**Background**
We sell battery toys through toy shops and supermarkets. The range lacks a walking electric dinosaur for children from three years. Children of this age like to see a machine at work, so its turning gears should be part of the show. It is switched on, set on a smooth indoor floor and left to perform.

**Goals**
- It walks forward on two legs at 25 mm/s or more, and stays upright unaided.
- While walking it swings its arms, turns its head, works its jaw and wags its tail. The eyes light up and it plays sounds.
- A child may hold a limb while it runs. Nothing may break, and it carries on when let go.
- One set of household cells lasts two hours of play.
- We make 100,000 a year. The factory cost is at most 6.50 euros, without cells.

**Constraints**
- It fits, ready to play, in a display box with 285 x 140 x 200 mm of room (length, width, height).
- It weighs at most 500 g with cells.
- The supply is 4.5 V, as in the rest of the range. A cell put in the wrong way round must do no harm, and the cells may be reached only with a tool.
- It meets EN 71-1, including 110 N pressed down on the back, over the hips and over the front of the feet.
- A push or pull of 67 N on snout, foot or tail, in any direction, breaks nothing.
- Moving gaps must not trap a finger.

The maker is a toy factory with plastics moulding, a tool room, spraying, printing and assembly lines. It buys sheet, turned, cast, sintered and extruded parts, springs, textiles, circuit boards and electronics from regular suppliers.

The designer's answer:

**What the floor and the child ask for**
At the 500 g limit the toy weighs 4.9 N, so each foot carries about 2.5 N. The drive must at worst skid a foot: 0.6 x 2.5 = 1.5 N. That is small. The child sets the structure: 110 N on the back, and 67 N on a snout that lies 79 mm ahead of the neck.

**Two legs that never leave the floor**
A biped that lifts its feet must stand on one of them. With feet 93 mm apart, each sole would have to reach 46 mm inward to get under the middle, and the two would collide. So both feet stay down and shuffle. Each has two 12 mm rollers with rubber tyres that turn forward only. The foot moving back locks and pushes; the other rolls ahead.

The legs swing on fixed hips 80 mm above the floor. A crank with 4 mm throw works in a slot 22 mm from the hip, which gives asin(4/22) = 10.5 degrees each way. At 44.5 mm of leg a foot travels 16.2 mm. Two such steps a turn at 70 rpm make 38 mm/s. The 20-tooth ratchets can lose 1.9 mm a step and the crank's slot about 0.5, which leaves about 32.

A link parallel to the leg keeps each sole level. The head hangs far forward, so the motor lies behind the crankshaft and the front rollers sit where the toes begin.

**One motor for every movement**
Separate motors would make each movement simple, but each needs its own reduction, wiring and switching. The cost aim rules that out. One 130-size brushed motor drives a crankshaft, and all else follows from it.

A worm would save a gear pair or two, but at about 40 % efficiency it would draw some two thirds more current for the same work. Four gear pairs, the first a crown gear, give 3 x 3 x 3.6 x 4 = 129.6 to 1. With a third lost, the motor's 1 mN m becomes about 85 mN m.

| Axis | Needed there | Seen at the crankshaft |
|---|---|---|
| Hips | 1.5 N x 44.5 mm = 67 mN m each | 25 mN m together (4/18 and 4/26) |
| Neck | about 8 mN m | 8 x 2/11.3 = 1.4 |
| Tail | about 5 mN m | 5 x 3/11.3 = 1.3 |
| Shoulders | about 3 mN m each | 3 x 5.6/27, twice = 1.2 |
| Jaw | about 5 mN m | under 1 |

With some 2 mN m for the coloured gears this makes about 32 of the 85. The needs at neck, tail, shoulders and jaw are estimates.

**Gears worth looking at**
The reduction is module 0.5 and shut in a narrow case, 18.4 mm across. Outside it, on each side, runs a train of coloured module 1 gears: 24, 18, 18 and 24 teeth. It carries the drive to the shoulders at 1 to 1, so it works as well as shows. Its last gears rock the arms, slide a rod that turns the neck 10 degrees each way, and lift the jaw. An eccentric on the crankshaft slides a second rod, which wags the tail 15 degrees each way.

**When a child holds on**
The motor could stall at 0.33 N m. A spring therefore presses the output gear on six dogs with 30 degree ramps. Compressed from 10 to 6.8 mm at about 6.1 N/mm, it gives 20 N, and 23 N as the dogs lift 0.6 mm. I expect slip at 0.10 N m greased and 0.15 dry, both above what walking needs.

The clutch can't help when a crank stands at dead centre. There the shells have seats round the crank sleeves with about 0.44 mm of gap, which take the load once the shaft has bent that far. A leg forced there puts an estimated 310 MPa in the shaft. Soft bar could stay bent, so I order it drawn, to yield above 400.

**A white belly under a clear back**
A trunk split left and right would put a seam through the view of the gears, or need a separate window. I split it along its 30 degree lean instead: a white belly holds the cells and electrics, and a clear back is the window. The joint also holds the gearbox's hip and link posts, so four screws secure both shells and the gearbox.

**Cells**
4.5 V means three cells. Walking takes about 0.4 A. AAA cells, at some 0.6 Ah, last 1.5 hours; C cells add about 125 g to 415 and break the mass limit. AA cells, at about 1.5 Ah, last 3.7 hours. Three abreast need a bay 45 mm wide in a trunk of 68.

Shoulders 0.7 mm proud of the plus contacts keep a reversed cell from touching, and the board has a polarity guard and a resettable fuse. A captive screw in a brass insert holds the door.

**Materials and moulds**
At 100,000 a year moulds pay for nearly every piece. Shells are ABS, mostly with 1.6 mm walls. The gearbox halves carry the hips and are polycarbonate, which costs more. Gears, levers and rods are acetal, which runs in moulded bores with a little grease. Its maker must clear the grease for polycarbonate, since some kinds crack it. The pressed gear pins also stretch their seats by about 1 %, which may crack polycarbonate in time; to be tested. Rollers and pawls stay dry, since grease would hold a pawl up. Head, arms, thighs and tail sections open across the toy, so their posts, ribs and pegs point along x. Only the grille and four caps are sprayed.

Shafts are sawn from cold-drawn 3.5 mm hexagon bar, which drives the gears without machining. Contacts are stamped and springs coiled. Motor, speaker, switch, LEDs, connectors, pins and screws are bought.

**Where the loads go**
- Neck: 67 N x 79 mm = 5.3 N m. The acetal post is 10 mm across with a bore of up to 4.8 near the head, 93 mm3, so it sees 57 MPa. Acetal yields near 65. A slanting pull at the snout's top acts at about 85 mm and makes it 60, which leaves too little for the notches at the collars. The post must be thicker.
- Hip: 67 N sideways on a toe tip, 80 mm below and up to 48 ahead, acts at 93 mm and makes 6.2 N m. At the shell the hollow post has 126 mm3, which gives 49 MPa. ABS yields near 43, so the post and its gearbox half are polycarbonate, which yields near 60. The same pull twists the shank's 7 x 8 mm plug with 67 N x 40 mm = 2.7 N m. That is over 30 MPa in shear, too much for ABS, so the plug must be longer along the foot. The pockets in the shank just above it leave a web of only 2.4 mm and must be shallower.
- Levelling link: 110 N pressed 19 mm ahead of the hips loads each link with about 104 N. At 1.3 mm on a 4 mm pin this gives 21 MPa.

**Wires past moving parts**
The supply and motor leads run along the battery box, with fences between them and the drive gears. The eyes' lead passes through the hollow neck post, where it only twists. The sockets on the board differ in size or number of ways, so no plug fits the wrong one.

**Putting it together**
The gearbox is built first. The tail's rod and one drive gear go on before it closes, the other rod, the jaw's lever, the remaining coloured gears and the cranks after. Keys let the crankshaft's parts go on one way only, and a jig pin times the cam gears to them. The belly takes grille, contacts, switch, speaker and board, then the gearbox. The back closes it. Head, tail and limbs follow from outside. The cells go in last. Service means changing the cells: the caps are glued over the shoulder and ankle screws, so the limbs aren't meant to come off.

**Check against the brief**
- Walking speed: about 32 mm/s worked out against 25; to be tested, as is standing upright.
- Arms, head, jaw, tail, lights and sound: met as drawn. Arms swing 12 degrees each way, the head 10 and the tail 15; the jaw opens about 15. Each eye has an LED, and a voice chip drives the speaker.
- Held limb: to be tested. The slip torque changes by half between greased and dry.
- Two hours of play: 3.7 worked out for the motor alone, 2.8 with 0.13 A more for lights and speaker; to be tested.
- 4.5 V, reversed cells, access with a tool: met by 3 x 1.5 V, the 0.7 mm shoulders and the door's screw.
- Size: met, about 260 x 125 x 180 mm in 285 x 140 x 200.
- Mass: met by estimate, 415 g of 500.
- EN 71-1 with 110 N: to be tested, as is the speaker's loudness.
- 67 N in any direction: missed. Sideways at the snout, the neck rod is estimated to yield near 37 N, because I gave the neck no slip. The tail has no slip either, and 67 N at its end, 65 mm back, puts about 385 N in its rod; the neck's yields near 260. Both need a sprung slip between rod and pivot, with firm stops just past the normal swing. The tail's stops may dent. Up or down at the tail's end, 67 N x 14 mm also twists each of the tip's two 3.2 mm pegs with 0.47 N m. That is over 40 MPa in shear even with the key's help, and ABS yields near 25. The middle section's two 4.8 mm pegs lie 38 mm from the end and take 1.27 N m each, which is over 30 MPa even with their keys. The stops need stouter pegs, and longer keys in thicker walls. The neck post and the shanks fall short as worked out above. The hip post and the crankshaft hold by the sums above; to be tested.
- Finger gaps: missed. The gap beside the tail root runs from 4 to 13 mm as it wags, so a finger can enter, and the jaw can close on one too. At the tail the clutch should hold the squeeze to about 23 N greased and 34 N dry in mid wag, but to more near its ends; to be tested. The tail root needs a round front centred on its pivot, so that the gap stays too narrow for a finger as it wags. The wedge between thigh and foot changes with each step and must be gauged before release. The jaw lever must lift through a soft spring: at 10 mN m, twice the jaw's need, a finger 10 mm from the hinge feels 1 N.
- Cost: not costed; to be worked out against 6.50 euros before moulds are ordered. One motor, unsprayed shells and few metal parts serve it.
- Volume: not shown yet. All the plastic pieces are moulded, but cavities, cycle and assembly times for 100,000 a year are still to be worked out.

The model that follows doesn't yet have the slips at neck and tail, the stronger tail stops, neck post and shanks, the tail root's round front or the jaw lever's spring. Please hold its release until the tail gap and the jaw are safe for fingers and the parts that fail at 67 N are mended and tested.

design.py (build123d, millimetres) builds the pieces and their assembly, and ends with product, the parts list, where each made piece names the folder of its shop programs. Its other words: bodies: what moves as one, the first standing still; joins: how the copies of a body hold; joints: a tree, each at 0 in the pose drawn; stops: copies that meet at the end of a range; loops: pins that close a linkage; couples: gears, screws, belts and cables; followers: pushed along until they touch; rolls: how it runs on the floor; springs: their two ends; cables: drawn only; order: each copy with the way it comes from, and how far; show: about six seconds of the product at work; along: threaded on before the wire is fixed; yearly: how many are made in a year; spec: the ratings, loads, sizes and flows of such a product; drives: what moves each axis. Part 1 of 3:

FILE: design.py
"""Walking gear dinosaur toy: one motor swings legs, arms, head, jaw and tail."""
import math
from functools import cache

from build123d import *


def tan(degrees):
    return math.tan(math.radians(degrees))


def polar(at, radius, degrees):
    return at[0] + radius * math.cos(math.radians(degrees)), at[1] + radius * math.sin(math.radians(degrees))


def bearing(a, b):
    return math.degrees(math.atan2(b[1] - a[1], b[0] - a[0]))


def meet(a, ra, b, rb):
    """The point ra from a and rb from b, to the left of the line from a to b."""
    d = math.dist(a, b)
    return polar(a, ra, bearing(a, b) + math.degrees(math.acos((ra * ra + d * d - rb * rb) / (2 * ra * d))))


def spine(u, w, *radius):
    """A point along (u) and above (w) the leaning trunk's seam, as (y, z) from the hip."""
    return (*polar(polar((0, 0), u, -LEAN), w, 90 - LEAN), *radius)


def both(half):
    """A half outline and its mirror image; corners are (a, b) or (a, b, radius)."""
    return half + [(-p[0], *p[1:]) for p in reversed(half) if p[0]]


def oblong(a0, a1, b0, b1, radius=0):
    return [(a0, b0, radius), (a1, b0, radius), (a1, b1, radius), (a0, b1, radius)]


def turned(corners, angle, at=(0, 0)):
    return [(*polar(polar(at, p[0], angle), p[1], angle + 90), *p[2:]) for p in corners]


def groove(a, b, width):
    """The outline of a round-ended slot or bar from a to b."""
    return turned(oblong(-width / 2, math.dist(a, b) + width / 2, -width / 2, width / 2, 0.47 * width), bearing(a, b), a)


# ---------------------------------------------------------------- general sizes
WALL, DRAFT, RIB_DRAFT = 1.6, 1.0, 0.6
PLAY, CLOSE, SEAM = 0.25, 0.12, 0.12  # running fit, close running fit, gap between covers
GRIP, PIN_GRIP = 0.09, 0.02  # press fit of pegs and corners, and of hard round pins
RELIEF = 0.5  # depth of panel lines and marks
LEAN, HIP_Z = 30, 80
SCREW_D, SCREW_LENGTH, PILOT_D, CLEAR_D = 2.6, 8, 2.1, 2.9  # tapping screws
SCREW_SEAT, TAIL_SEAT = 2.1, 3  # from the joint of two halves to the screw's head
POST_D, SPIGOT_D, WELL_D, WELL_BORE = 5.6, 4.8, 7.8, 5.3  # screw posts and their wells
PIN_D, PIN_BORE, HEXAGON, LED_SEAT = 2, 2.1, 3.5, 3.1  # ISO 2338 pins, hexagon bar across flats, 3 mm LEDs

# ---------------------------------------------------------------- axes, as (y, z) from the hip
SHOULDER_U, LINK_U = -48, -12
SHOULDER, LINK_PEG = spine(SHOULDER_U, 0), spine(LINK_U, 0)
JAW_HINGE = (-66, 51)
NECK_Y, TAIL_PIVOT = -50, (63, -18)
LEG_LENGTH, LEG_X = 44.5, 46.5
CRANK_REACH, CRANK_WAY, CRANK_THROW = 22, -60, 4
CRANK = polar((0, 0), CRANK_REACH, CRANK_WAY)
STRIDE = math.degrees(math.atan(CRANK_THROW / CRANK_REACH))
ANKLE_Z = HIP_Z + polar((0, 0), LEG_LENGTH, STRIDE - 90)[1]

# ---------------------------------------------------------------- trunk: x, u along its lean, w above its seam
TRUNK_RIM = [(12, -74), (20, -70), (26, -63), (28.8, -55), (29.6, -46), (30, -38), (32.3, -24), (33.8, -8), (33.8, 12), (31.5, 30), (27, 46), (22.5, 60),
             (18.5, 72)]
TRUNK_SEAM = [(-99, 5), (-63, 5), (-54, 0), (58, 0), (70, 6), (99, 6)]
BELLY_ROWS = [  # u, keel, half width and height of the crease, height of the chamfer at FLANK_X
    (-78, 13, 10, 15, 56), (-73, 2.5, 13, 5.5, 45), (-67, -9, 16.5, -5, 32), (-59, -20, 20, -15.5, 13), (-49, -30, 21.5, -26.4, -2),
    (-40, -38.5, 22.5, -34.5, -15), (-30, -45, 25.5, -40.3, -26), (-16, -48.3, 26.8, -44.3, -32), (0, -48.6, 27, -44.8, -32.5), (16, -48.6, 27, -44.8, -32),
    (32, -47.5, 26, -44, -28), (44, -41, 22, -37.5, -17), (54, -29, 18, -26.5, -2), (64, -14.5, 14.5, -12.5, 16), (76, 5, 11, 6.5, 38)]
FLANK_X = 40
BACK_CREST = [6.6, 8.2, 11.8, 16.6, 23.6, 29.8, 33.8, 34.1, 34.1, 34.1, 34.1, 31.6, 13]  # over each point of the rim
CREST_W, ARCH_U, SPIKE_GRIP = 34, -15.8, 2.9
ARCH_NOTCH, HIP_PANEL = (oblong(31, 34, -14.2, -9.2, 0.8), 12.4), [(-13, -3), (-11, 9.5, 10), (7, 16.4, 30), (26, 16.4, 8), (33, -3)]
NECK_GAP, TAIL_GAP = oblong(-15.6, 15.6, -90, -55.2, 4), [(50.6, 40), (73.7, 0), (90, 0), (90, 40)]
CHEST_PANEL = [(9, -55.4), (7, -64.3), (11.5, -64.1), (10.2, -73.4)]
CHEST_VENTS = [(3.4, -66.1, -9.6), (4, -67.6, -6.6)]  # half width, u, w
TRUNK_SCREWS = [(side * x, u, w) for x, u, w in ((22, -56.5, -4), (21.4, 47, -1)) for side in (1, -1)]
GRILLE_AT, GRILLE_TILT, GRILLE_D, GRILLE_FACE = (-49, -30), 45, 32.6, 1.5
VANES, VANE_R, VANE_SWEEP, VANE_T = 20, (3.2, 11.7), 32, 1
HOOK_X, HOOK_HALF, HOOK_T, HOOK_BARB, HOOK_Z = 12.8, 2.4, 1, 0.4, -5
SPIKES = [(0, 0), (0, 3), (10.8, 16, 1), (14.8, 17.4, 1), (18, 15.8, 1), (17.4, 11.8), (16.4, 11), (18, 4), (21, 3), (26.6, 12.2, 1), (30.8, 13.4, 1),
          (34.2, 12.2, 1), (34.4, 8.6), (33.6, 7.8), (35.6, 3), (37.4, 2.2), (37.4, 0)]
SPIKE_MARKS = [[(9.5, 3), (14.8, 3), (13.4, 9)], [(26, 2.6), (32.2, 2.6), (30.4, 7.6)]]
SPIKE_STUDS, SPIKE_HALF, SPIKE_U = [(14, 13.2), (30.4, 10)], 1.6, (-29.5, 13.5)
SPIKE_TABS = [(6, 18), (25, 34)]
CRANK_SEAT, CRANK_SEAT_R = polar((0, 0), CRANK_REACH, CRANK_WAY + LEAN), 3.8  # stands clear of the crank's sleeve until a leg is forced
DOOR_FIELD = oblong(-17, 17, -27, -7, 2)

# ---------------------------------------------------------------- battery box and electrics
CELL_PITCH, CELL_W, CELL_LENGTH = 14.9, -35, 50.3  # three AA cells, IEC R6
BAY_HALF, BAY_U, BAY_W = 22.6, (-27.7, 28.2), -27.6
CONTACT_T, CONTACT_HIGH, TAG = 0.5, 12, (3, 5, 3.6)
DOOR = [(0, -37.2, 60), (24.3, -29.9, 0.6), (24.3, 31, 3), (7, 32, 2), (4.5, 39.5, 3)]
DOOR_SCREW, DOOR_SEAT, DOOR_TONGUE = (0, 34.5), -43.9, oblong(4.5, 8.4, -36.9, -32.6)
CAPTIVE_D, CAPTIVE_LENGTH, CAPTIVE_NECK, CAPTIVE_HOLE, INSERT = 2.5, 10, (1.8, 6), 2.1, (3.5, 4)  # the door's M2.5 screw and its brass insert
INSERT_W = DOOR_SEAT + CAPTIVE_LENGTH - 0.1
GUARD, GUARD_PROUD = (4.6, 6), 0.7  # shoulders beside the plus contacts: only a cell's pip, 1 high in IEC R6, reaches past them
SPEAKER_D, SPEAKER_AT, SPEAKER_RIM, DUCT_W = 27, (-4, -6.6), 2.2, -19  # its place below and behind the grille's centre; the duct's roof
DUCT = [(5, -59, 8), (15.2, -51, 3), (15.2, -38, 6), (9.8, -31.8, 4), (4, -28.8)]
SWITCH_AT, SWITCH_EARS, SWITCH_PLATE, SWITCH_TRAVEL = (62.5, -8.6), 7.5, 0.5, 3
SWITCH_LEVER, FINGER_DISH, DISH_W = 9, oblong(-13, 13, 57, 80, 3), SWITCH_AT[1] - 6
BOARD_SIZE, BOARD_AT, BOARD_HOLES, BOARD_HOLE_D = (52, 24, 1.2), (-21.5, -19.2), [(19.5, 8.2), (-19.5, 8.2)], 2.7
WINDOW_LEDS, LED_PITCH, LED_HOLE_D = [(22.4, -9), (-22.4, -9)], 2.54, 0.9
# Connectors: pitch, length beyond the end pins, width, height, mated height. JST PH, JST SH, and a 1.25 mm pair for wire to wire.
PH, SH, IN_LINE = (2, 3.9, 4.5, 6, 8), (1, 3, 2.9, 4.25, 6.3), (1.25, 4, 4, 9, 10.5)
PLUGS = {"Supply": (PH, 2, (14, 3)), "Motor": (PH, 4, (-22.4, -1)), "Speaker": (PH, 3, (-14, -5)), "Neck": (SH, 2, (22.4, -1))}  # series, ways, centre

# ---------------------------------------------------------------- gearbox, from the hip
CASE_IN, CASE_OUT = 7.6, 9.2
FINE, COARSE, SHIFT = 0.5, 1, 0.3  # modules, the pinions' shift
FINE_PLAY, BACKLASH = 0.06, 0.12  # between the centres of the fine and the coarse gears
PINION_Z, CROWN_Z, STEP_Z, SECOND_Z, THIRD_Z, OUTPUT_Z = 8, 24, 10, 30, 36, 40
DRIVE_Z, IDLER_Z = 24, 18
MOTOR_U, MOTOR_W, MOTOR_SIZE, MOTOR_SHAFT, MOTOR_TAG = 44, 1.2, (20, 15, 25), 9.5, (7.6, 3.4)
CROWN = spine(MOTOR_U, -12)
THIRD = polar(CRANK, FINE * (STEP_Z + OUTPUT_Z) / 2 + FINE_PLAY, -44)
SECOND = meet(CROWN, FINE * (STEP_Z + SECOND_Z) / 2 + FINE_PLAY, THIRD, FINE * (STEP_Z + THIRD_Z) / 2 + FINE_PLAY)
GEAR_PINS, GEAR_PIN, THIRD_END = (CROWN, SECOND, THIRD), 20, 1.7
PIN_FLOORS, PIN_ROOM, PIN_CAP = (10, 10, 8.7), GEAR_PIN + 0.7, 0.8  # the left seats' floors; ISO 2338 pins may be 0.5 long or short
CAM_REACH, CAM_PIN_R, CAM_PIN_D = 27, 5.6, 3.4
CAM = (SHOULDER[0] + CAM_REACH, SHOULDER[1])
REAR_IDLER = polar(CRANK, COARSE * (DRIVE_Z + IDLER_Z) / 2 + BACKLASH, 76.4)
FRONT_IDLER = meet(CAM, COARSE * (DRIVE_Z + IDLER_Z) / 2 + BACKLASH, REAR_IDLER, COARSE * IDLER_Z + BACKLASH)
CASE_TOP, CASE_FOOT, CASE_FRONT = 39, 13.8, -57.8  # the walls that carry the neck post
CASE = [(CASE_FRONT, CASE_TOP, 1.6), (-42, CASE_TOP, 4), spine(-24, 26, 20), spine(30, 27.9, 5), spine(55.9, 27.9, 2), (67.6, -4.4, 2), (67.6, -27.6, 2),
        (48.7, -27.6, 1), spine(53.6, -16, 6), spine(49, -31.6, 8), spine(34, -31.6, 4), spine(30.6, -25.6, 1), spine(10, -24.5, 8), spine(-4, -16, 6),
        spine(-9, -10.6, 3), spine(-36, -10.6, 2), (-39, CASE_FOOT, 1), (CASE_FRONT, CASE_FOOT, 2)]
CASE_SCREWS = [(-33, 31), spine(2, -11), (55, -23.4)]
SPIGOT_SLOT = 0.25  # each way
JOURNAL_D, CRANK_JOURNAL_D, ROD_X, GEAR_X, LEVER_X = 6.4, 8, (9.6, 12.5), (13.1, 16.7), (17.1, 19.5)
SHAFT_TURN, KEY_HALF, KEY_LENGTH = CRANK_WAY + 90, 0.8, 1.3  # one key at each joint along the crankshaft times its parts
GEAR_END, WHEEL_FACE, CROWN_X, PINION_LENGTH = CASE_IN - 0.2, 7, (1.65, 2.8, 4.2), 4.4  # the crown: tips, roots, back
CROWN_TOOTH, CROWN_END = ([(0.45, -0.3), (0.7, 0.6)], [(0.17, -0.3), (0.125, 0.6)]), CASE_IN - 0.05  # half widths at root and tip, about the pitch circle
GATED_HUB = 2 * CASE_IN - 0.7  # length of the crown and the second gear: the case has room for the gate's stub on their ends
CAM_THROW, CAM_D, WAG_THROW, WAG_D, WAG_PHASE = 2, 11, 3, 14.2, 60
FINGER_X, FINGER_D, FINGER_ARM, STUD_D = 11.3, 6, (8, 5.1), 4.8  # the arm's width at its root and at its head
NECK_STUD, TAIL_STUDS = (CAM[0] - 14.6, CAM[1]), [(30, CRANK[1]), (48, CRANK[1])]
RUNNER_END = polar(CRANK, 12, -90)  # the tail rod's frame slides on a rib from there to the third pin's boss, and level with it
TAIL_YAW = math.degrees(math.asin(polar((0, 0), WAG_THROW, WAG_PHASE)[0] / FINGER_X))
HIP_POST, HIP_NOSE, LINK_POST, LINK_NOSE, SHOULDER_POST = (11.6, 47.6), (7.4, 49.6), (8.9, 34.4), (6.6, 45.4), (6.5, 39.5)  # diameters and the x of their ends
SLEEVE_D, SLEEVE_X, DOG = 9, (12.8, 37.7), 2.4
CRANK_PIN_D, CRANK_X = 3.9, (34.7, 36.6, 41)
# The clutch: a spring presses the output gear onto the hub's six dogs. Their ramps rise at 30 degrees, and the gear slides on a round sleeve.
# With 20 to 24 N of the spring it lets go at 0.10 N m when freshly greased (friction 0.1) and at 0.15 N m when dry (0.2); the motor stalls at 0.33.
CLUTCH_X, CLUTCH_SLEEVE_D, OUTPUT_WEB = (-4.3, -2.7, 0.8), 5.9, -0.7  # back and face of the hub's plate, far face of the output gear
CLUTCH_R, CLUTCH_DOGS, CLUTCH_DOG_D, CLUTCH_LIFT, CLUTCH_RAMP = 5.2, 6, 3, 0.6, 30
CLUTCH_SPRING, CLUTCH_FREE, CLUTCH_COILS = (8, 0.9, CASE_IN - CLUTCH_X[2]), 10, 3  # across, wire, fitted length
NECK_D, NECK_BORE, NECK_ARM_Z, NECK_WING = 10, 4.4, (30.6, 34.6), 10
YOKE_D, YOKE_Z, YOKE_ENDS, YOKE_BEARING = 5, (0, 3), (-6.8, 10.8), 2.8  # pivots; the flat of the tongue; the shoulders of the pivots
YOKE_NECK, YOKE_WING, YOKE_RIB, YOKE_TIP, BLADE_HALF = 5, (7.5, 9.15), 17, 20.5, 1.4
YOKE_BLADE = [(0, YOKE_ENDS[0]), (9, YOKE_ENDS[0] + 0.4), (YOKE_TIP, -3.4, 1), (YOKE_TIP, 6.6, 1), (9, YOKE_ENDS[1] - 1.4), (0, YOKE_ENDS[1])]
JAW_LEVER = [(-44, 28), (-49.2, 39, 6), (-54.5, 48.2, 5), (-64, 48.2, 10), (-79, 45.8, 20), (-90, 45.4), (-90, 42.8), (-79, 42.6, 20), (-64, 44.9, 10),
             (-57, 44.9, 2), (-53.4, 38.5, 6), (-46.3, 22.5)]
LEVER_NOSE, LEVER_NOSE_D, LEVER_JOG = (-91, 44.6), 3.8, (-58, -70, 7.5)

# ---------------------------------------------------------------- head, from the jaw hinge
HEAD_PLAN = [(0, -62.9, 60), (11.4, -62, 2), (18, -49, 30), (22.3, -29, 12), (28, -14, 8), (29.2, 0, 80), (28, 20, 5), (14, 27, 12)]
NOSE_LEAN, LEDGE_DRAFT = 14, 5
CHEEK = [(-70, 7.8), (-59, 9, 6), (-50, 16.5, 12), (-29.5, 26.4, 2), (-14.5, 24, 2), (-0.5, 29, 2), (10, 27.5, 6), (20, 18, 8), (27, 8, 10), (25, -15),
         (-70, -15)]
LIP_LINE = [(6, -20), (3, 5), (-1.2, 11), (-16, 8.2), (-30.6, 5.2), (-44, 2), (-60, -0.8), (-70, -1), (-70, -20)]
LIP_EDGE = [(32, -20), (32, -7), (9, -7), (-5, 0.3), (-15.8, 1.2), (-19.6, 4), (-29.5, 3.3), (-31.4, 0), (-34.7, -1.1), (-38.3, 0.7), (-42.7, -0.4),
            (-47, -4.1), (-49.2, -4.3), (-52.4, -2.7), (-58, -3.3), (-70, -3.5), (-70, -20)]
SKULL = [(0, [(-0.8, 14), (3, 45.2, 1), (13, 44.2, 3), (24.5, 25, 6), (24.5, 9)]), (12.5, [(-0.5, 14), (4.5, 44.6, 1), (12.5, 43.2, 3), (23, 25, 6), (23, 9)]),
         (18.5, [(-0.6, 14), (5, 41.2, 1), (11.5, 40.2, 3), (21, 24.5, 6), (21, 9)]),
         (24.4, [(-1.6, 14), (5.3, 34.6, 1), (9.8, 34.4, 3), (18.5, 24, 6), (19, 9)])]
CHEEK_MARKS = [[(-37.2, 17.8, 0.3), (-32.7, 20, 0.3), (-33.4, 15.2, 0.3)],
               *(groove((2 + 2.7 * k, 17.2 - 3 * k), (7.4 + 2.4 * k, 20.6 - 3.5 * k), 1.7) for k in range(3))]
HINGE_BOSS_D, HINGE_BOSS_X, HINGE_PEG_D, JAW_PEG_X = 20.4, (24.6, 31.8, 33.2), 4, 28.5
PALATE = [(-66, -0.9), (-46, -0.9), (-30, 5.3), (30, 5.3), (30, 7.15), (-30.4, 7.15), (-46.4, 0.95), (-66, 0.95)]
SHELF_Z, BROW_GAP = 15.5, [(0, -57.5), (6, -57, 2), (11, -48.5), (15.5, -28), (18.5, -10), (18.5, -0.6, 1), (0, -0.2)]
HEAD_SCREWS, HEAD_FACES, LUG_HALF = [(-51.4, 5.8), (-4.6, 14), (11, 30)], (0.7, 0.7, 0), 0.88
SNOUT_ROWS = [  # y, half width at the foot, half width and height of the shoulder, crown
    (-62.5, 9.3, 7.2, 26, 27.2), (-56, 12.6, 8.8, 28, 30), (-49, 16, 10.5, 29.8, 32.8), (-40, 18.6, 12.8, 31, 35.6), (-31, 20.2, 15.3, 31.3, 38),
    (-22, 21, 16, 31.4, 39)]
BROW_ROWS = [  # y, half width at the foot, half width and height of the temple, half width and height of the top
    (-36, 16.8, 13.5, 28.5, 9.8, 32), (-30, 19.6, 16.8, 30.6, 10.3, 36.4), (-18.6, 21, 18.3, 35, 11.2, 45.5), (-0.5, 23.6, 21.6, 36.4, 11.4, 48.4),
    (7, 23.6, 21.6, 35, 12.5, 42)]
EYE = [(-28.5, 22.6), (-15.3, 30.8), (1.5, 33.6), (9, 33.6), (9, 2), (-28.5, 2)]
EYE_PLAN = [(12, [(0, -36), (18, -36), (28.5, -14, 2), (30.1, -2), (29.2, 12), (0, 12)]),
            (44, [(0, -36), (8.2, -36), (15.3, -14, 2), (18.5, -2), (18.2, 12), (0, 12)])]
EYE_PANE = [(-24.6, 25.3), (-15, 30.1), (-1, 32.4), (-1.6, 28.2), (-14.3, 23.8)]
EYE_SOCKET = (-22, 9.5)
EYE_STEM, EYE_LED, EYE_LED_X, EYE_PIN_D = (-4, 30), (-10.6, 27.9), 14.5, 2.2
JAW_OPEN, JAW_HEEL = 16, 14  # the heels behind the hinge stop the jaw on the palate
JAW_PLAN = [(0, -57, 50), (11.4, -56.2, 3), (16.8, -48, 15), (21, -30, 30), (23.6, -13, 40), (24.2, 5), (24.2, JAW_HEEL)]
JAW_TEETH = [(-99, 40), (-99, -10), (-54.6, -10), (-52.2, -3.3), (-48.6, -6.4), (-42, -1.6), (-38.3, 0), (-34.8, -2.4), (-30.5, -0.7), (-15, 0), (40, 0),
             (40, 40)]
LIP_HALF = (9.5, 12)  # the flat lip between the front teeth: half its width, and half the gap's at the hinge's height
JAW_CHIN = [(17, -1.5), (0.5, -5.5, 3), (-1.5, -13.6, 2), (-22, -8.4, 12), (-30, -8, 10), (-45, -14.6, 6), (-64, -15), (-64, 12), (17, 12)]
TONGUE_AT, TONGUE = (0, -43), [(0, -16), (7.4, -16), (6, -4.2, 3.5), (0, -4.2)]
JAW_SADDLE, SADDLE_Z, JAW_FLOOR_END = oblong(-13.5, 13.5, -33, 14, 3), -4.5, -13

# ---------------------------------------------------------------- arm, from the shoulder
ARM_X, BARREL_D, BARREL_X = 30.5, 22.2, 42.2
UPPER_ARM = [(-8.5, 0), (-11, -5.5, 1), (-16, -12, 1), (-7, -20.4, 3), (4, -8)]
FOREARM = [(-13, -8.6, 1), (-20, -5.7, 1), (-26.3, -6, 1), (-28.3, -10, 1), (-26.5, -12, 0.5), (-26.5, -20.2, 1), (-8, -21.2, 3), (-4.5, -13, 2)]
CLAW = [(-20, -9.7), (-28.9, -9.7, 0.6), (-32.2, -18, 3), (-34.3, -26.2, 0.8), (-30.2, -25.7, 0.8), (-28.2, -22.4, 2), (-23, -21.8, 1), (-20, -17)]
CAP_D, CAP_RISE, CAP_DEPTH = 17, 2.4, 2.9

# ---------------------------------------------------------------- leg, from the hip
THIGH = [(-5, 16.2, 22), (-18.3, 11.6, 14), (-23.3, -1, 50), (-26.8, -19, 30), (-21.5, -40.5, 3), (-9, -47.5, 2), (7, -44, 2), (10.5, -34, 6), (20.5, -28, 7),
         (23.5, -13, 25), (19, 2, 25), (9, 12.5, 22)]
THIGH_X, THIGH_BEVEL = (37, 43.6, 49, 53.8), 3.6  # inner face, seam, shoulder of the bevel, outer face
KNEE = [(48, [(-24.9, -13.5, 1), (-19, -10, 6), (-10, -8, 15), (4, -9.5, 20), (20.5, -16, 1), (18, -25, 2), (7, -30, 3), (5, -38, 1), (-9, -46.6, 1),
              (-21, -40, 1), (-25.7, -21, 1)]),
        (57.6, [(-20.6, -19.8, 1), (-17.5, -18, 6), (-11, -16.5, 15), (0, -17.4, 20), (12.5, -21, 1), (12, -23.4, 2), (1.8, -24.8, 3), (0.5, -33, 1),
                (-9.5, -39, 1), (-18.6, -37.2, 1), (-21.4, -22, 1)])]
ANKLE, ANKLE_D, ANKLE_BACK, ANKLE_X, ANKLE_PIN_D = (0, -LEG_LENGTH), 22.2, 50.6, 56.4, 6.2
SHANK_HALF, LUG_T, LUG_D = 4, 2.4, 7
ANKLE_EAR, THRUST_R = 2 * LEG_X - ANKLE_BACK, 7  # the shank runs between two broad faces, which keep the foot from twisting
HUB_D, HUB_X, HUB_RIBS = 14, (34.8, HIP_NOSE[1] - 0.2), [(-33, -6), (6, 14.8)]
LINK_X, LINK_WIDTH, LINK_EYE_D, LINK_PIN_D = (41.4, 45.2), 6, 9.5, 4
LINK_WAIST = (3.4, -11, -22)  # its width beside the hip's hub, where that ends, and where the link is full again
SHANK_GAP = [(-14.2, -70), (-14.2, -42), (-6, -36), (15, -36), (15, -70)]
CRANK_SLOT = [polar((0, 0), CRANK_REACH + way * (CRANK_THROW + 0.3), CRANK_WAY) for way in (-1, 1)]
THIGH_PEGS, THIGH_PEG_D, LINK_GUIDES = [(-20, -18), (14.5, -7), (9, 7.8)], 3, (-3, -29)

# ---------------------------------------------------------------- foot, from the floor under the ankle
SOLE_Z, FOOT_HALF, FOOT_Y, FOOT_DRAFT = (1.1, 2.6), 16, (-27, 26.5), 1.8
FOOT_ROWS = [(-28, 16.3, 20.6), (-22, 21.2, 25), (-13, 21.4, 24), (21, 20, 23), (27, 14.5, 17.5)]  # y, height at the side, height of the ridge
PLINTH, PLINTH_Z = oblong(-11.4, 11.4, -11.5, 13.5, 1), 24.7
SHANK = [(-7.6, PLINTH_Z), (7.6, PLINTH_Z), (6, 38, 4), (3, 42, 3), (-4.2, 41.8, 2), (-5.4, 38.2, 2), (-9.2, 35.5, 1)]
PLUG_HALF, PLUG_Z = 3.5, 15
MIDDLE_TOE = [(-27.05, SOLE_Z[0]), (-26.5, 20, 0.4), (-34, 17, 0.6), (-35.8, 13.4, 0.6), (-39.5, 7.4, 0.6), (-39.8, SOLE_Z[0])]
SIDE_TOE = [(-27.05, SOLE_Z[0]), (-26.7, 13.9, 0.4), (-31.3, 13.1, 0.6), (-36, 6.4, 0.6), (-36.2, SOLE_Z[0])]
TOE_HALF, TOE_GAP = (5.7, 14.4), (10, 12.6)
ROLLER_Y, ROLLER_D, DRUM_D, ROLLER_HALF, TYRE_HALF = (-24, 13), 12, 8.6, 5, 2.5
RATCHET_TEETH, RATCHET_R, RATCHET_X, PAWL_AT, AXLE_PIN = 20, (4.6, 5.3), -4.5, (7.5, 7.5), 14

# ---------------------------------------------------------------- tail: each section along its own axis
TAIL_RISE, TAIL_PITCH, TAIL_LIFT, TAIL_DRAFT = (9, 44, 25), (36, 24), 15, 3
TAIL_ROWS = [[(4, 16, 14), (42, 10.4, 7.8)], [(-7, 16.6, 12.8), (30, 5.2, 6.4)], [(-6, 12.2, 11), (14.5, 4.4, 4.4)]]  # y, half width, half height
TAIL_SIDES = [[(9.7, 16), (24.5, 16), (40.3, 2, 3), (40.3, -3, 3), (27, -16), (4.7, -16)],
              [(0.5, 3), (11.5, 14), (15.5, 14), (27.6, 1.4, 3), (27.6, -1.4, 3), (15.5, -14), (-2, -14), (-2, -3)],
              [(0, 2.5), (2.5, 13), (8, 13), (14, 2, 2), (14, -2, 2), (8, -13), (5, -13), (0, -2.5)]]
TAIL_SCREWS, EAR_D, EAR_X, EAR_PEG_D, EAR_KEY = [(25, -1), (13, 0), (8.8, 0)], (10.4, 7.6), (12.2, 8.25), (4.8, 3.2), (3.8, 1.4)
MIDDLE_KEY, MIDDLE_CORE_D = (5, 3), 2  # reach and width of the key on the middle section's hollow peg
SEAT_X, SEAT_Y = 8.4, 29.6  # the root's wall is thicker round that peg: inward to this x, behind this y

# ---------------------------------------------------------------- drafted features
CUT, KEEP = Mode.SUBTRACT, Mode.INTERSECT


def SIDE(y, z, x):
    return Vector(x, y, z)


def FRONT(x, z, y):
    return Vector(x, y, z)


def PLAN(x, y, z):
    return Vector(x, y, z)


def inset(corners, by):
    """The outline moved inward, with its corner radii."""
    ring = [Vector(*p[:2]) for p in corners]
    hand = math.copysign(1, sum(a.cross(b).Z for a, b in zip(ring, ring[1:] + ring[:1])))
    moved = []
    for k, p in enumerate(corners):
        a, b = (ring[k] - ring[k - 1]).normalized(), (ring[(k + 1) % len(ring)] - ring[k]).normalized()
        q = ring[k] + Vector(-a.Y - b.Y, a.X + b.X) * (hand * by / (1 + a.dot(b)))
        radius = max(p[2] - by * math.copysign(1, hand * a.cross(b).Z), 0.2) if p[2:] and p[2] else 0
        moved.append((q.X, q.Y, radius))
    return moved


def outline(view, height, corners):
    """A closed wire of lines and corner arcs."""
    ring, edges, spans = [view(*p[:2], height) for p in corners], [], []
    for k, p in enumerate(corners):
        here, a, b = ring[k], ring[k - 1] - ring[k], ring[(k + 1) % len(ring)] - ring[k]
        if p[2:] and p[2]:
            half = math.radians(a.get_angle(b)) / 2
            leg = min(p[2] / math.tan(half), 0.47 * a.length, 0.47 * b.length)
            a, b = a.normalized(), b.normalized()
            crown = here + (a + b).normalized() * (leg * (1 - math.sin(half)) / math.cos(half))
            spans.append((here + a * leg, crown, here + b * leg))
        else:
            spans.append((here,))
    for span, after in zip(spans, spans[1:] + spans[:1]):
        edges += [Edge.make_three_point_arc(*span)] if len(span) == 3 else []
        edges.append(Edge.make_line(span[-1], after[0]))
    return Wire(edges)


def stack(view, *levels, smooth=False):
    """A loft through (height, outline) levels."""
    return Solid.make_loft([outline(view, *level) for level in levels], ruled=not smooth)


def pad(view, corners, start, end, draft=DRAFT):
    """An extrusion that narrows from start to end."""
    return stack(view, (start, inset(corners, 0)), (end, inset(corners, abs(end - start) * tan(draft))))


def peg(view, at, d, start, end, draft=RIB_DRAFT):
    """A pin or hole, d across at start, that narrows toward end."""
    a, b = view(*at[:2], start), view(*at[:2], end)
    plane, length = Plane(a, z_dir=b - a), (b - a).length
    if not draft:
        return Solid.make_cylinder(d / 2, length, plane)
    return Solid.make_cone(d / 2, d / 2 - length * tan(draft), length, plane)


def spun(view, at, profile):
    """A revolve of (radius, height) corners about the view's normal."""
    foot = view(*at[:2], 0)
    section = outline(lambda r, h, _: view(at[0] + r, at[1], h), 0, profile)
    return Solid.revolve(Face(section), 360, Axis(foot, view(*at[:2], 1) - foot))


def rib(view, corners, start, end):
    """A rib, given by its outline at its free end."""
    return pad(view, inset(corners, -abs(end - start) * tan(RIB_DRAFT)), start, end, RIB_DRAFT)


def boss(view, at, d, start, end):
    """A boss or cored hole, d across at its end."""
    return peg(view, at, d + 2 * abs(end - start) * tan(RIB_DRAFT), start, end)


def mouth(view, at, d, face, way):
    """The lead-in of a hole that runs the given way from a face."""
    return peg(view, at, d + 0.8, face - 0.1 * way, face + 0.5 * way, 45)


def twin(shape):
    return [shape, shape.mirror(Plane.YZ)]


def post(at, wall_x, face=0.0):
    """A left half's screw post with its pilot hole. It ends in a spigot, or at a face that clamps a lug."""
    tip = face or -0.8
    spigot = [] if face else [spun(SIDE, at, [(0, 0), (SPIGOT_D / 2, 0), (SPIGOT_D / 2, tip + 0.3), (SPIGOT_D / 2 - 0.3, tip), (0, tip)])]
    return [boss(SIDE, at, POST_D, wall_x, face), *spigot], [peg(SIDE, at, PILOT_D, tip, min(wall_x - 0.8, tip + 15))]


def well(at, wall_x, face=0.0, head=SCREW_SEAT):
    """A right half's screw well, drawn on the left: the tube, the spigot's seat, the clearance hole and the counterbore."""
    seat = [] if face else [peg(SIDE, at, SPIGOT_D + 0.15, -1, 0.9, 0)]
    return [boss(SIDE, at, WELL_D, wall_x, face)], [*seat, peg(SIDE, at, CLEAR_D, face, wall_x, 0), counterbore(at, head)]


def counterbore(at, head, by=0.0):
    return boss(SIDE, at, WELL_BORE + 2 * by, 45, head - by)


def teeth(count, module, shift=0.0):
    """The face of an involute gear on the YZ plane, 20 degrees, with a tooth on +Y."""
    pitch = count * module / 2
    base, root, tip = pitch * math.cos(math.radians(20)), pitch - (1.25 - shift) * module, pitch + (1 + min(max(shift, -0.1), 0.2)) * module

    def half_angle(r):
        slope = math.acos(min(base / r, 1))
        return math.degrees((math.pi / 2 + 2 * shift * tan(20) - 0.06) / count + tan(20) - math.radians(20) - math.tan(slope) + slope)
    start, edges = max(base, root), []
    radii = (start, (start + tip) / 2, tip)
    for k in range(count):
        up, down, after = ([SIDE(*polar((0, 0), r, n * 360 / count + way * half_angle(r)), 0) for r in (root, *radii)]
                           for n, way in ((k, -1), (k, 1), (k + 1, -1)))
        edges += [Edge.make_three_point_arc(*up[1:]), Edge.make_line(up[3], down[3]), Edge.make_three_point_arc(*down[:0:-1]),
                  Edge.make_line(down[0], after[0])]
        edges += [Edge.make_line(*up[:2]), Edge.make_line(*down[1::-1])] if start > root else []
    return Face(Wire(edges))


def wheel(count, module, start, end, shift=0.0):
    return Solid.extrude(teeth(count, module, shift).moved(Pos(start, 0, 0)), (end - start, 0, 0))


def hexagon(across, start, end):
    return pad(SIDE, [polar((0, 0), across / math.sqrt(3), 60 * k) for k in range(6)], start, end, 0)


# ---------------------------------------------------------------- outer bodies; "by" gives the room that far inside
def slope_of(rows, k, column):
    a, b = rows[max(k - 1, 0)], rows[min(k + 1, len(rows) - 1)]
    return (b[column] - a[column]) / (b[0] - a[0])


def above_seam(lift=0.0):
    return pad(SIDE, [(u, w + lift) for u, w in TRUNK_SEAM] + [(99, 99), (-99, 99)], -99, 99, 0)


def rim_wire(w, by):
    corners = inset(both(TRUNK_RIM), by)[:len(TRUNK_RIM)]
    left, right = ([Vector(side * x, u, w) for x, u, _ in corners] for side in (1, -1))
    return Wire([Edge.make_spline(left), Edge.make_line(left[-1], right[-1]), Edge.make_spline(right[::-1]), Edge.make_line(right[0], left[0])])


@cache
def keel_body(by=0.0):
    wires = []
    for k, (u, keel, half, crease, flank) in enumerate(BELLY_ROWS):
        rise = (flank - crease) / (FLANK_X - half)
        keel, low = keel + by * math.hypot(1, slope_of(BELLY_ROWS, k, 1)), crease + by * math.hypot(1, slope_of(BELLY_ROWS, k, 3), 0.5)
        side = flank + by * math.hypot(1, slope_of(BELLY_ROWS, k, 4), rise)
        half -= 0.45 * by
        ring = [Vector(x, u, w) for x, w in both([(half, low), (FLANK_X, side), (FLANK_X, 80)])]
        wires.append(Wire([Edge.make_three_point_arc(ring[-1], (0, u, keel), ring[0]), *(Edge.make_line(a, b) for a, b in zip(ring, ring[1:]))]))
    return Solid.make_loft(wires)


@cache
def belly_body(by=0.0):
    return keel_body(by) & Solid.make_loft([rim_wire(w, by - w * tan(1.5)) for w in (-55, 20)], ruled=True)


@cache
def back_body(by=0.0):
    rows, wires = [(u, half, crest) for (half, u), crest in zip(TRUNK_RIM, BACK_CREST)], []
    for k, (u, half, crest) in enumerate(rows):
        half, crest = half - by * math.hypot(1, slope_of(rows, k, 1)), crest - by * math.hypot(1, slope_of(rows, k, 2))
        u += by * ((k == 0) - (k == len(rows) - 1))
        arch = [(half + 0.2, -6), (half, 0.3 * crest), (half * 0.97, 0.96 * crest), (half * 0.36, 1.108 * crest)]
        poles = [Vector(x, u, w) for x, w in both(arch)]
        wires.append(Wire([Edge.make_bezier(*poles, weights=[1, 1, 2, 2, 2, 2, 1, 1]), Edge.make_line(poles[-1], poles[0])]))
    return Solid.make_loft(wires)


@cache
def head_plan_body(by=0.0):
    def plan(z):
        return z, inset(both([(x, y - (z - 7) * tan(NOSE_LEAN) * (y < -60), r) for x, y, r in HEAD_PLAN]), by)
    return stack(PLAN, plan(-16), plan(32))


def ledge_body(by=0.0):
    return pad(SIDE, inset(CHEEK, by), 0, 31, LEDGE_DRAFT)


@cache
def cheek_body(by=0.0):
    return head_plan_body(by) & ledge_body(by)


@cache
def skull_body(by=0.0):
    return stack(SIDE, *((x - by * (0, 0.3, 0.6, 1)[k], inset(corners, by)) for k, (x, corners) in enumerate(SKULL)))


@cache
def visor_body(by=0.0):
    def snout(y, foot, half, high, crown):
        return y, inset(both([(foot, 4), (half, high, 2.5), (0, crown, 60)]), by)

    def brow(y, foot, half, high, top_half, top):
        return y, inset(both([(foot, 15), (half, high, 1.5), (top_half, top, 1.2)]), by * 1.15)
    nose = pad(SIDE, inset([(-62.3, 0), (-59.3, 34), (-59, 60), (20, 60), (20, -10), (-62.3, -10)], by), -30, 30, 0)
    return (stack(FRONT, *(snout(*row) for row in SNOUT_ROWS), smooth=True) & nose) + stack(FRONT, *(brow(*row) for row in BROW_ROWS))


@cache
def eye_body(by=0.0):
    return stack(PLAN, *((z, [(p[0] - by, *p[1:]) for p in corners]) for z, corners in EYE_PLAN))


@cache
def jaw_body(by=0.0):
    plan = inset(both(JAW_PLAN), by)
    return stack(PLAN, (-17, inset(plan, 2.6)), (8, inset(plan, -1.2))) & pad(SIDE, inset(JAW_CHIN, by), -30, 30, 0)


def bevelled(corners, start, shoulder, end, bevel, by=0.0):
    """A drafted pad along x with a chamfered outer edge."""
    lean = (shoulder - start) * tan(DRAFT)
    return stack(SIDE, (start - bool(by), inset(corners, by)), (shoulder - 0.4 * by, inset(corners, by + lean)),
                 (end - by, inset(corners, 0.8 * by + lean + bevel)))


@cache
def arm_body(by=0.0):
    r, x = BARREL_D / 2 - by, ARM_X - bool(by)
    barrel = spun(SIDE, (0, 0), [(0, x), (r, x), (r - 0.15, 36), (r - 0.7, BARREL_X - by, 1.2), (0, BARREL_X - by)])
    return barrel + bevelled(UPPER_ARM, ARM_X, 38.2, 40, 1.4, by) + bevelled(FOREARM, ARM_X, 39.8, 42.8, 1.8, by) + bevelled(CLAW, ARM_X, 40, 40.6, 0.4,
        0.8 * by)


@cache
def thigh_body(by=0.0):
    knee = stack(SIDE, *((x - by * k - by * (1 - k) * 0.4, inset(corners, by * (1.1, 0.6)[k])) for k, (x, corners) in enumerate(KNEE)))
    return bevelled(THIGH, *THIGH_X[1:], THIGH_BEVEL, by) + knee


@cache
def foot_body(by=0.0):
    roof = stack(FRONT, *((y, inset(both([(18, -4), (18, side - 0.8), (6.4, ridge, 1)]), by)) for y, side, ridge in FOOT_ROWS))
    return roof & pad(PLAN, inset(oblong(-FOOT_HALF, FOOT_HALF, *FOOT_Y, 1.6), by), SOLE_Z[0] - bool(by), 30, FOOT_DRAFT)


@cache
def toe_body(by=0.0):
    toes = []
    for profile, half in zip((MIDDLE_TOE, SIDE_TOE), TOE_HALF):
        plan = pad(PLAN, oblong(by - half, half - by, -45, -15), 0, 25)
        side = [(y - bool(by) * (k == 1), z if z > 3 else z - 2 * by, r) for k, (y, z, r) in enumerate(inset(profile, by))]
        toes.append(pad(SIDE, side, -20, 20, 0) & plan)
    return toes[0] + toes[1]


@cache
def tail_body(k, by=0.0):
    """The left half of a section. The root is closed in front; the others are hoods."""
    def section(half, high):
        return inset(both([(0.22 * half, -high, 3), (half, -0.45 * high, 3), (half, 0.45 * high, 3), (0.22 * half, high, 3)]), by)
    side = inset(TAIL_SIDES[k], by)
    if k and by:
        side = [(-9, side[1][1]), *side[2:-2], (-9, side[-2][1])]
    return stack(FRONT, *((y, section(half, high)) for y, half, high in TAIL_ROWS[k])) & pad(SIDE, side, 0, 18, TAIL_DRAFT)


@cache
def case_body(by=0.0):
    return pad(SIDE, inset(CASE, by), 0, CASE_OUT - by)


# ---------------------------------------------------------------- head
def hinge_boss(by=0.0):
    r, (inner, rim, dome) = HINGE_BOSS_D / 2 - by, HINGE_BOSS_X
    return spun(SIDE, (0, 0), [(0, inner - by), (r, inner - by), (r, inner + 2.8), (r - 0.3, rim - by, 1.2), (6 - by / 2, rim - by), (4 - by / 2, dome - by, 3),
                               (0, dome - by)])


def lip_gap():
    return pad(SIDE, inset(LIP_EDGE, -0.7), 32, -1, 3)


def brow_gap():
    return pad(PLAN, both(BROW_GAP), 4, 70, 0) - ledge_body(3)


@cache
def head_shell():
    neck_y, inside = NECK_Y - JAW_HINGE[0], cheek_body(WALL / 2) + skull_body(WALL / 2)
    with BuildPart() as shell:
        add([cheek_body(), skull_body()])
        marks = [pad(SIDE, mark, 15, 40, 0) for mark in CHEEK_MARKS] + [pad(SIDE, inset(LIP_LINE, -0.3), 40, -1, RIB_DRAFT)]
        add([mark - head_plan_body(RELIEF) for mark in marks], mode=CUT)
        add([cheek_body(WALL), skull_body(WALL), brow_gap()], mode=CUT)
        add(lip_gap(), mode=CUT)
        add(hinge_boss() - (head_plan_body(WALL - 0.2) & pad(SIDE, oblong(-20, 20, 1, 20), 20, 30, 0)))
        add(hinge_boss(WALL) & pad(SIDE, oblong(-20, 20, -20, 5.3), 20, 40, 0), mode=CUT)
        add(boss(SIDE, (0, 0), HINGE_PEG_D + 3, 32, HINGE_BOSS_X[0]))
        add(peg(SIDE, (0, 0), HINGE_PEG_D + PLAY + 0.15, 20, 31.4), mode=CUT)
        add(pad(SIDE, PALATE, 31, 0, RIB_DRAFT) & inside)
        add(rib(SIDE, oblong(neck_y - NECK_D / 2 - 4, 30, SHELF_Z - 0.6, SHELF_Z + 0.6), 31, 0) & inside)
        for way in (1, -1):  # the eye socket lies between two ribs
            y = EYE_SOCKET[0] + way * ((IN_LINE[0] + IN_LINE[1]) / 2 + 0.65)
            add(rib(SIDE, oblong(y - 0.5, y + 0.5, PALATE[3][1] + 0.9, EYE_SOCKET[1] + 1), 31, 0) & inside)
        add(pad(SIDE, oblong(neck_y - NECK_D / 2 - 0.05, neck_y + NECK_D / 2 + 0.05, 4, 9), 0, NECK_WING + 0.2), mode=CUT)
        add(peg(PLAN, (0, neck_y), NECK_D + 0.1, 12, 19, 0), mode=CUT)
    return shell.part


def head_half(fixing):
    inside = cheek_body(WALL / 2) + skull_body(WALL / 2) + pad(SIDE, oblong(-60, 20, 0, 40), -3, 1, 0)
    with BuildPart() as half:
        add(head_shell())
        for at, wall_x, face in zip(HEAD_SCREWS, (19, 28.6, 23.8), HEAD_FACES):
            solid, holes = fixing(at, wall_x, face)
            add([s & inside for s in solid])
            add([h & head_plan_body(WALL) if fixing is post else h for h in holes], mode=CUT)
    return half.part


def make_left_head_half():
    return head_half(post)


def make_right_head_half():
    with BuildPart() as half:
        add(head_half(well).mirror(Plane.YZ))
    return half.part


def visor_holes():
    return [(at, CLEAR_D) for at in HEAD_SCREWS[:2]] + [(EYE_STEM, EYE_PIN_D + 0.2)]


def make_visor():
    with BuildPart() as visor:
        add(visor_body())
        add(visor_body(WALL), mode=CUT)
        add([*twin(ledge_body(-SEAM)), *twin(skull_body(-SEAM)), pad(SIDE, EYE, -40, 40, 0)], mode=CUT)
        room = visor_body(WALL / 2) + pad(SIDE, oblong(-57, 0, 0, 22), -3, 3, 0)
        for (y, z), half in zip(HEAD_SCREWS[:2], (3.6, 3.4)):  # lugs that the head's screws pass through
            add(rib(PLAN, oblong(-0.6, 0.6, y - half, y + half), z + 34, z - 4.1) & room)
        add([peg(SIDE, at, d, -3, 3, 0) for at, d in visor_holes()], mode=CUT)
    return visor.part

def eye_lens(pinned):
    with BuildPart() as lens:
        add([eye_body(), eye_body(-RELIEF) & pad(SIDE, EYE_PANE, 10, 30)])
        add(eye_body(WALL), mode=CUT)
        add(pad(SIDE, inset(EYE, SEAM), 10, 30, 0), mode=KEEP)
        add([ledge_body(-SEAM), skull_body(-SEAM), pad(SIDE, oblong(2.4, 20, 0, 40), 10, 30, 0)], mode=CUT)
        add([boss(SIDE, EYE_STEM, 4, 24, LUG_HALF) & eye_body(WALL / 2), boss(SIDE, EYE_LED, 5, 24, EYE_LED_X + 1) & eye_body(WALL / 2)])
        add(peg(SIDE, EYE_LED, LED_SEAT, EYE_LED_X, EYE_LED_X + 5.4, 0), mode=CUT)  # seat of a 3 mm LED
        if pinned:
            add(spun(SIDE, EYE_STEM, [(0, 2), (EYE_PIN_D / 2, 2), (EYE_PIN_D / 2, -4.6), (EYE_PIN_D / 2 - 0.3, -5), (0, -5)]))
        else:
            add(peg(SIDE, EYE_STEM, EYE_PIN_D + 0.1, 0, 7, 0), mode=CUT)
    return lens.part


def make_left_eye_lens():
    return eye_lens(True)


def make_right_eye_lens():
    with BuildPart() as lens:
        add(eye_lens(False).mirror(Plane.YZ))
    return lens.part


def jaw_saddle(by=0.0):
    """The hollow under the jaw in which the jaw lever lifts."""
    return rib(PLAN, inset(JAW_SADDLE, -by), -17, SADDLE_Z + by)


def tongue_body(by=0.0):
    return spun(PLAN, TONGUE_AT, [(max(p[0] - by, 0), p[1] - by, *p[2:]) for p in TONGUE])


def jaw_throat():
    return [pad(PLAN, oblong(-half, half, y, 20), 2, -17, 4) for half, y in ((19.6, JAW_FLOOR_END), (22.4, 1))]


def tooth_gap():
    return pad(FRONT, both([(LIP_HALF[0], JAW_TEETH[1][1]), (LIP_HALF[1], 0)]), -60, -51, 0)


def make_jaw():
    cheek = JAW_PLAN[-1][0]
    with BuildPart() as jaw:
        add(jaw_body())
        add(jaw_body(WALL) - jaw_saddle(WALL) - tongue_body(), mode=CUT)
        add([jaw_saddle(), tongue_body(WALL), pad(SIDE, JAW_TEETH, -40, 40, 0) - tongue_body()], mode=CUT)
        add([*jaw_throat(), tooth_gap()], mode=CUT)
        ear = peg(SIDE, (0, 0), 8.6, cheek - 1.8, cheek - 0.1, 0) + spun(SIDE, (0, 0),
            [(0, cheek - 1), (HINGE_PEG_D / 2, cheek - 1), (HINGE_PEG_D / 2, JAW_PEG_X - 0.4), (HINGE_PEG_D / 2 - 0.4, JAW_PEG_X), (0, JAW_PEG_X)])
        along, rise = polar((0, 0), 1, JAW_OPEN)
        heel = [(0, 0), (JAW_HEEL, 0), (JAW_HEEL, (PALATE[2][1] + 0.08 - JAW_HEEL * rise) / along), (1, 4.1)]
        add([*twin(ear), *twin(pad(SIDE, heel, 20, 30, 0) & pad(PLAN, oblong(cheek - WALL, cheek - 0.1, -1, JAW_HEEL), 0, 5, RIB_DRAFT))])
    return jaw.part


# ---------------------------------------------------------------- trunk
GRILLE_PLACE = Pos(0, *GRILLE_AT) * Rot(180 - GRILLE_TILT, 0, 0)
SPEAKER_PLACE = GRILLE_PLACE * Pos(0, *SPEAKER_AT) * Rot(180, 0, 0)
CELLS = [(-CELL_PITCH, 0), (0, 1), (CELL_PITCH, 0)]  # x, and the end of the bay that takes the plus pole
CONTACTS = [(-CELL_PITCH, 0), (CELL_PITCH, 1)], [(CELL_PITCH / 2, 0), (-CELL_PITCH / 2, 1)]  # ends and bridges: x, end of the bay
CONTACT_U = (BAY_U[0] + CONTACT_T / 2, BAY_U[1] - CONTACT_T / 2)


def post_notches():
    """Half-round seats in the seam that clamp the gearbox's posts and pass the arm sleeves."""
    def at_wall(d):
        return d - 2 * (32 - CASE_OUT) * tan(RIB_DRAFT) + 0.06
    seats = ((0, at_wall(HIP_POST[0])), (LINK_U, at_wall(LINK_POST[0])), (SHOULDER_U, SLEEVE_D + 0.8))
    return [notch for u, d in seats for notch in twin(peg(SIDE, (u, 0), d, 26.3, 36, 0))]


def crank_notches(by=0.0):
    (u, w), r = CRANK_SEAT, CRANK_SEAT_R
    return twin(pad(SIDE, inset(turned(both([(r - 0.2, w - r, r), (r + 0.9, 3)]), 0, (u, 0)), by), 28, 36, 0))


def crank_tongues():
    """They shut the belly's notches over the cranks, so that the shells take the load of a forced leg off the crankshaft."""
    horns = CRANK_SEAT[1] + 2.4
    wall = belly_body() & pad(PLAN, oblong(0, 40, 0, 40), horns, 1, 0)
    wall -= Solid.make_loft([rim_wire(horns - 1, WALL - 0.2), rim_wire(2, WALL - 0.05)], ruled=True)
    return twin((wall & crank_notches(SEAM)[0]) - peg(SIDE, CRANK_SEAT, 2 * CRANK_SEAT_R, 28, 36, 0))


def chest_vents():
    return [rib(PLAN, oblong(-half, half, u - 3, u + 0.3, 0.3), w - 6, w) for half, u, w in CHEST_VENTS]


def bay_body(by=0.0):
    return rib(PLAN, oblong(-BAY_HALF - by, BAY_HALF + by, BAY_U[0] - by, BAY_U[1] + by, 0.5 + by), -56, BAY_W + by)


def bay_room():
    """The bay, with ribs between the cells, a shoulder on each free side of a plus contact, and each cell's outline and poles in its roof."""
    ribs, marks = twin(pad(PLAN, oblong(CELL_PITCH / 2 - 0.6, CELL_PITCH / 2 + 0.6, -20, 20), BAY_W + 0.5, CELL_W + 2.6)), []
    for (x, end), sides in zip(CELLS, ((1, -1), (1,), (1,))):
        way = 2 * end - 1
        face = BAY_U[end] - way * (CONTACT_T + GUARD_PROUD)
        ribs += [pad(PLAN, oblong(x + side * GUARD[0], x + side * GUARD[1], face, face + 2 * way), BAY_W + 0.5, CELL_W - 4, RIB_DRAFT) for side in sides]
        cell, *signs = (pad(PLAN, turned(corners, 90 - 90 * way, (x, 0)), BAY_W - 1, BAY_W + 0.3, 0) for corners in (
            both([(5, -18), (5, 16), (2, 16), (2, 18)]), oblong(-3, 3, 10.4, 11.6), oblong(-0.6, 0.6, 8, 14), oblong(-0.6, 0.6, -15, -9)))
        marks.append(cell.cut(*signs))
    return bay_body().fuse(*marks).cut(*ribs)


def door_prism(by=0.0):
    return pad(PLAN, inset(both(DOOR), by), -56, -33, 0)


def door_cup(by=0.0):
    """The recess that takes the door screw's head."""
    return boss(PLAN, DOOR_SCREW, WELL_BORE + 2 * by, -56, DOOR_SEAT + by)


def tongue_windows():
    return twin(pad(PLAN, [(x, u + 3 * (u > -34)) for x, u, _ in inset(DOOR_TONGUE, -0.3)], -60, -30, 0))


def finger_dish(by=0.0):
    """Room for a fingertip on each side of the switch's lever."""
    return rib(PLAN, inset(FINGER_DISH, -by), -34, DISH_W + by)


def switch_pocket(by=0.0):
    """It runs out through the rump, which leaves a blunt edge beside the lever."""
    u, w = SWITCH_AT
    return rib(PLAN, oblong(-5 - by, 5 + by, u - 3.2 - by, u + 6 + by, 1 + by), -30, w - WALL + by)


def switch_pilots():
    return twin(peg(PLAN, (SWITCH_EARS, SWITCH_AT[0]), 1.6, SWITCH_AT[1], SWITCH_AT[1] - 5.1))


def trunk_well(x, u, w, by=0.0):
    return boss(PLAN, (x, u), WELL_BORE + 2 * by, -50, w - WALL + by)


def chest_side(depth):
    """All that lies outside a plane so far behind the grille."""
    return pad(PLAN, oblong(-30, 30, -40, 40), -depth, 30, 0).moved(GRILLE_PLACE)


def sound_hole(by=0.0):
    """The mouth of the duct, up to the underside of the speaker's seat."""
    u, half = GRILLE_AT[0], HOOK_X + 0.05

    def mouth_at(w, side, rear):
        return w, both([(5, u - 8.2 - side, 8), (half + side, u - 1.6, 0.3), (half + side, u + 5.2 + rear, 0.3), (5, u + 7.6 + rear, 8)])
    return stack(PLAN, mouth_at(-44, 0.27, 1.3), mouth_at(DUCT_W + by, 0, 0)) & chest_side(by - HOOK_Z)


def speaker_duct():
    """The seat on which the speaker's rim is glued, with a lip round its lower half, ledges for the grille's hooks, and walls down to the chest."""
    centre, r, lean = SPEAKER_PLACE.position, SPEAKER_D / 2 - 1.2, math.cos(math.radians(GRILLE_TILT))
    lip = pad(PLAN, oblong(-20, 20, 0, 20), -1, 1.3, 0) - peg(PLAN, (0, 0), SPEAKER_D + 0.3, 2, -2, 3)
    cone = [(0.41 * r, -r), (r, -0.41 * r), (r, 0.41 * r), (0.41 * r, r)]
    openings = [pad(PLAN, both([(x, centre.Y + y * lean, 12) for x, y in cone]), DUCT_W + 3, -46, RIB_DRAFT)]
    openings += twin(rib(PLAN, oblong(HOOK_X - 1.9, HOOK_X + 0.8, GRILLE_AT[0] + 1.2, centre.Y - 0.6), DUCT_W, -31) - chest_side(-HOOK_Z - 0.05))
    openings += [room for window in tongue_windows() for room in (window - keel_body(2 * WALL + 0.5), window - door_prism(-SEAM))]
    walls = rib(PLAN, both(DUCT), -46, DUCT_W + WALL) & (chest_side(-SPEAKER_AT[1]) + lip.moved(SPEAKER_PLACE))
    for opening in openings:
        walls -= opening
    return walls


def make_belly_shell():
    inside = belly_body(WALL / 2)
    (switch_u, switch_w), (board_u, board_w) = SWITCH_AT, BOARD_AT
    with BuildPart() as shell:
        add(belly_body())
        add(keel_body(-RELIEF) & (pad(PLAN, inset(both(CHEST_PANEL), -0.2), 8, -28, RIB_DRAFT) - peg(PLAN, (0, 0), GRILLE_D + 0.2, -6, 6,
            0).moved(GRILLE_PLACE)))
        add([belly_body(WALL), above_seam(-SEAM / 2)], mode=CUT)
        add(chest_vents(), mode=CUT)

        # battery box with the ledge for its door, and the speaker's duct
        ledge = door_prism(-WALL).cut(*tongue_windows()) - keel_body(2 * WALL + SEAM)
        add((ledge + bay_body(WALL) + door_cup(2 * WALL - 0.2) + boss(PLAN, DOOR_SCREW, INSERT[0] + 2 * WALL, -46, INSERT_W)) & inside)
        add(speaker_duct() & inside)
        add([door_prism(-SEAM) - keel_body(WALL + SEAM), bay_room(), door_cup(WALL - 0.2 + SEAM)], mode=CUT)
        add([peg(PLAN, DOOR_SCREW, CLEAR_D, -43, INSERT_W), peg(PLAN, DOOR_SCREW, INSERT[0], INSERT_W - INSERT[1], INSERT_W + 1, 0)], mode=CUT)
        add([pad(PLAN, oblong(x - TAG[0] / 2, x + TAG[0] / 2, CONTACT_U[end] - CONTACT_T / 2, CONTACT_U[end] + CONTACT_T / 2), BAY_W - 1, BAY_W + 3, 0)
             for x, end in sum(CONTACTS, [])], mode=CUT)

        # seats of the board, the gearbox and the switch
        add([boss(PLAN, (x, board_u + u), POST_D, BAY_W + 1, board_w) for x, u in BOARD_HOLES])
        add([peg(PLAN, (x, board_u + u), PILOT_D, board_w, BAY_W + 1) for x, u in BOARD_HOLES], mode=CUT)
        add(twin(rib(PLAN, oblong(CASE_OUT + 0.2, CASE_OUT + 1.5, -3.5, 3.5), BAY_W + 1, -14)))
        add((switch_pocket(WALL) + finger_dish(WALL) + twin(boss(PLAN, (SWITCH_EARS, switch_u), 4.2, -22, switch_w))) & inside)
        add(switch_pilots(), mode=CUT)
        add(twin(rib(PLAN, oblong(GEAR_X[1] + 0.6, GEAR_X[1] + 1.7, 8, 20), BAY_W + 1, -20)))  # fences that keep the wires off the drive gears
        add([switch_pocket() + finger_dish(), pad(PLAN, oblong(-3.4, 3.4, switch_u - 1.8, switch_u + 1.8), switch_w - 3, switch_w + 1, 0)], mode=CUT)

        add([trunk_well(*at, WALL) & inside for at in TRUNK_SCREWS])
        add([hole for at in TRUNK_SCREWS for hole in (trunk_well(*at), peg(PLAN, at, CLEAR_D, at[2] - 3, at[2] + 1, 0))], mode=CUT)
        add([sound_hole(), *post_notches(), *crank_notches()], mode=CUT)
    return shell.part


def spike_slots():
    return [pad(PLAN, oblong(0.05 - SPIKE_HALF, SPIKE_HALF - 0.05, u + a - 0.05, u + b + 0.05), 28, 40, 0) for u in SPIKE_U for a, b in SPIKE_TABS]


def back_gaps():
    return [pad(PLAN, inset(NECK_GAP, -0.9), 40, -5, 3), pad(SIDE, TAIL_GAP, -40, 40, 0)]
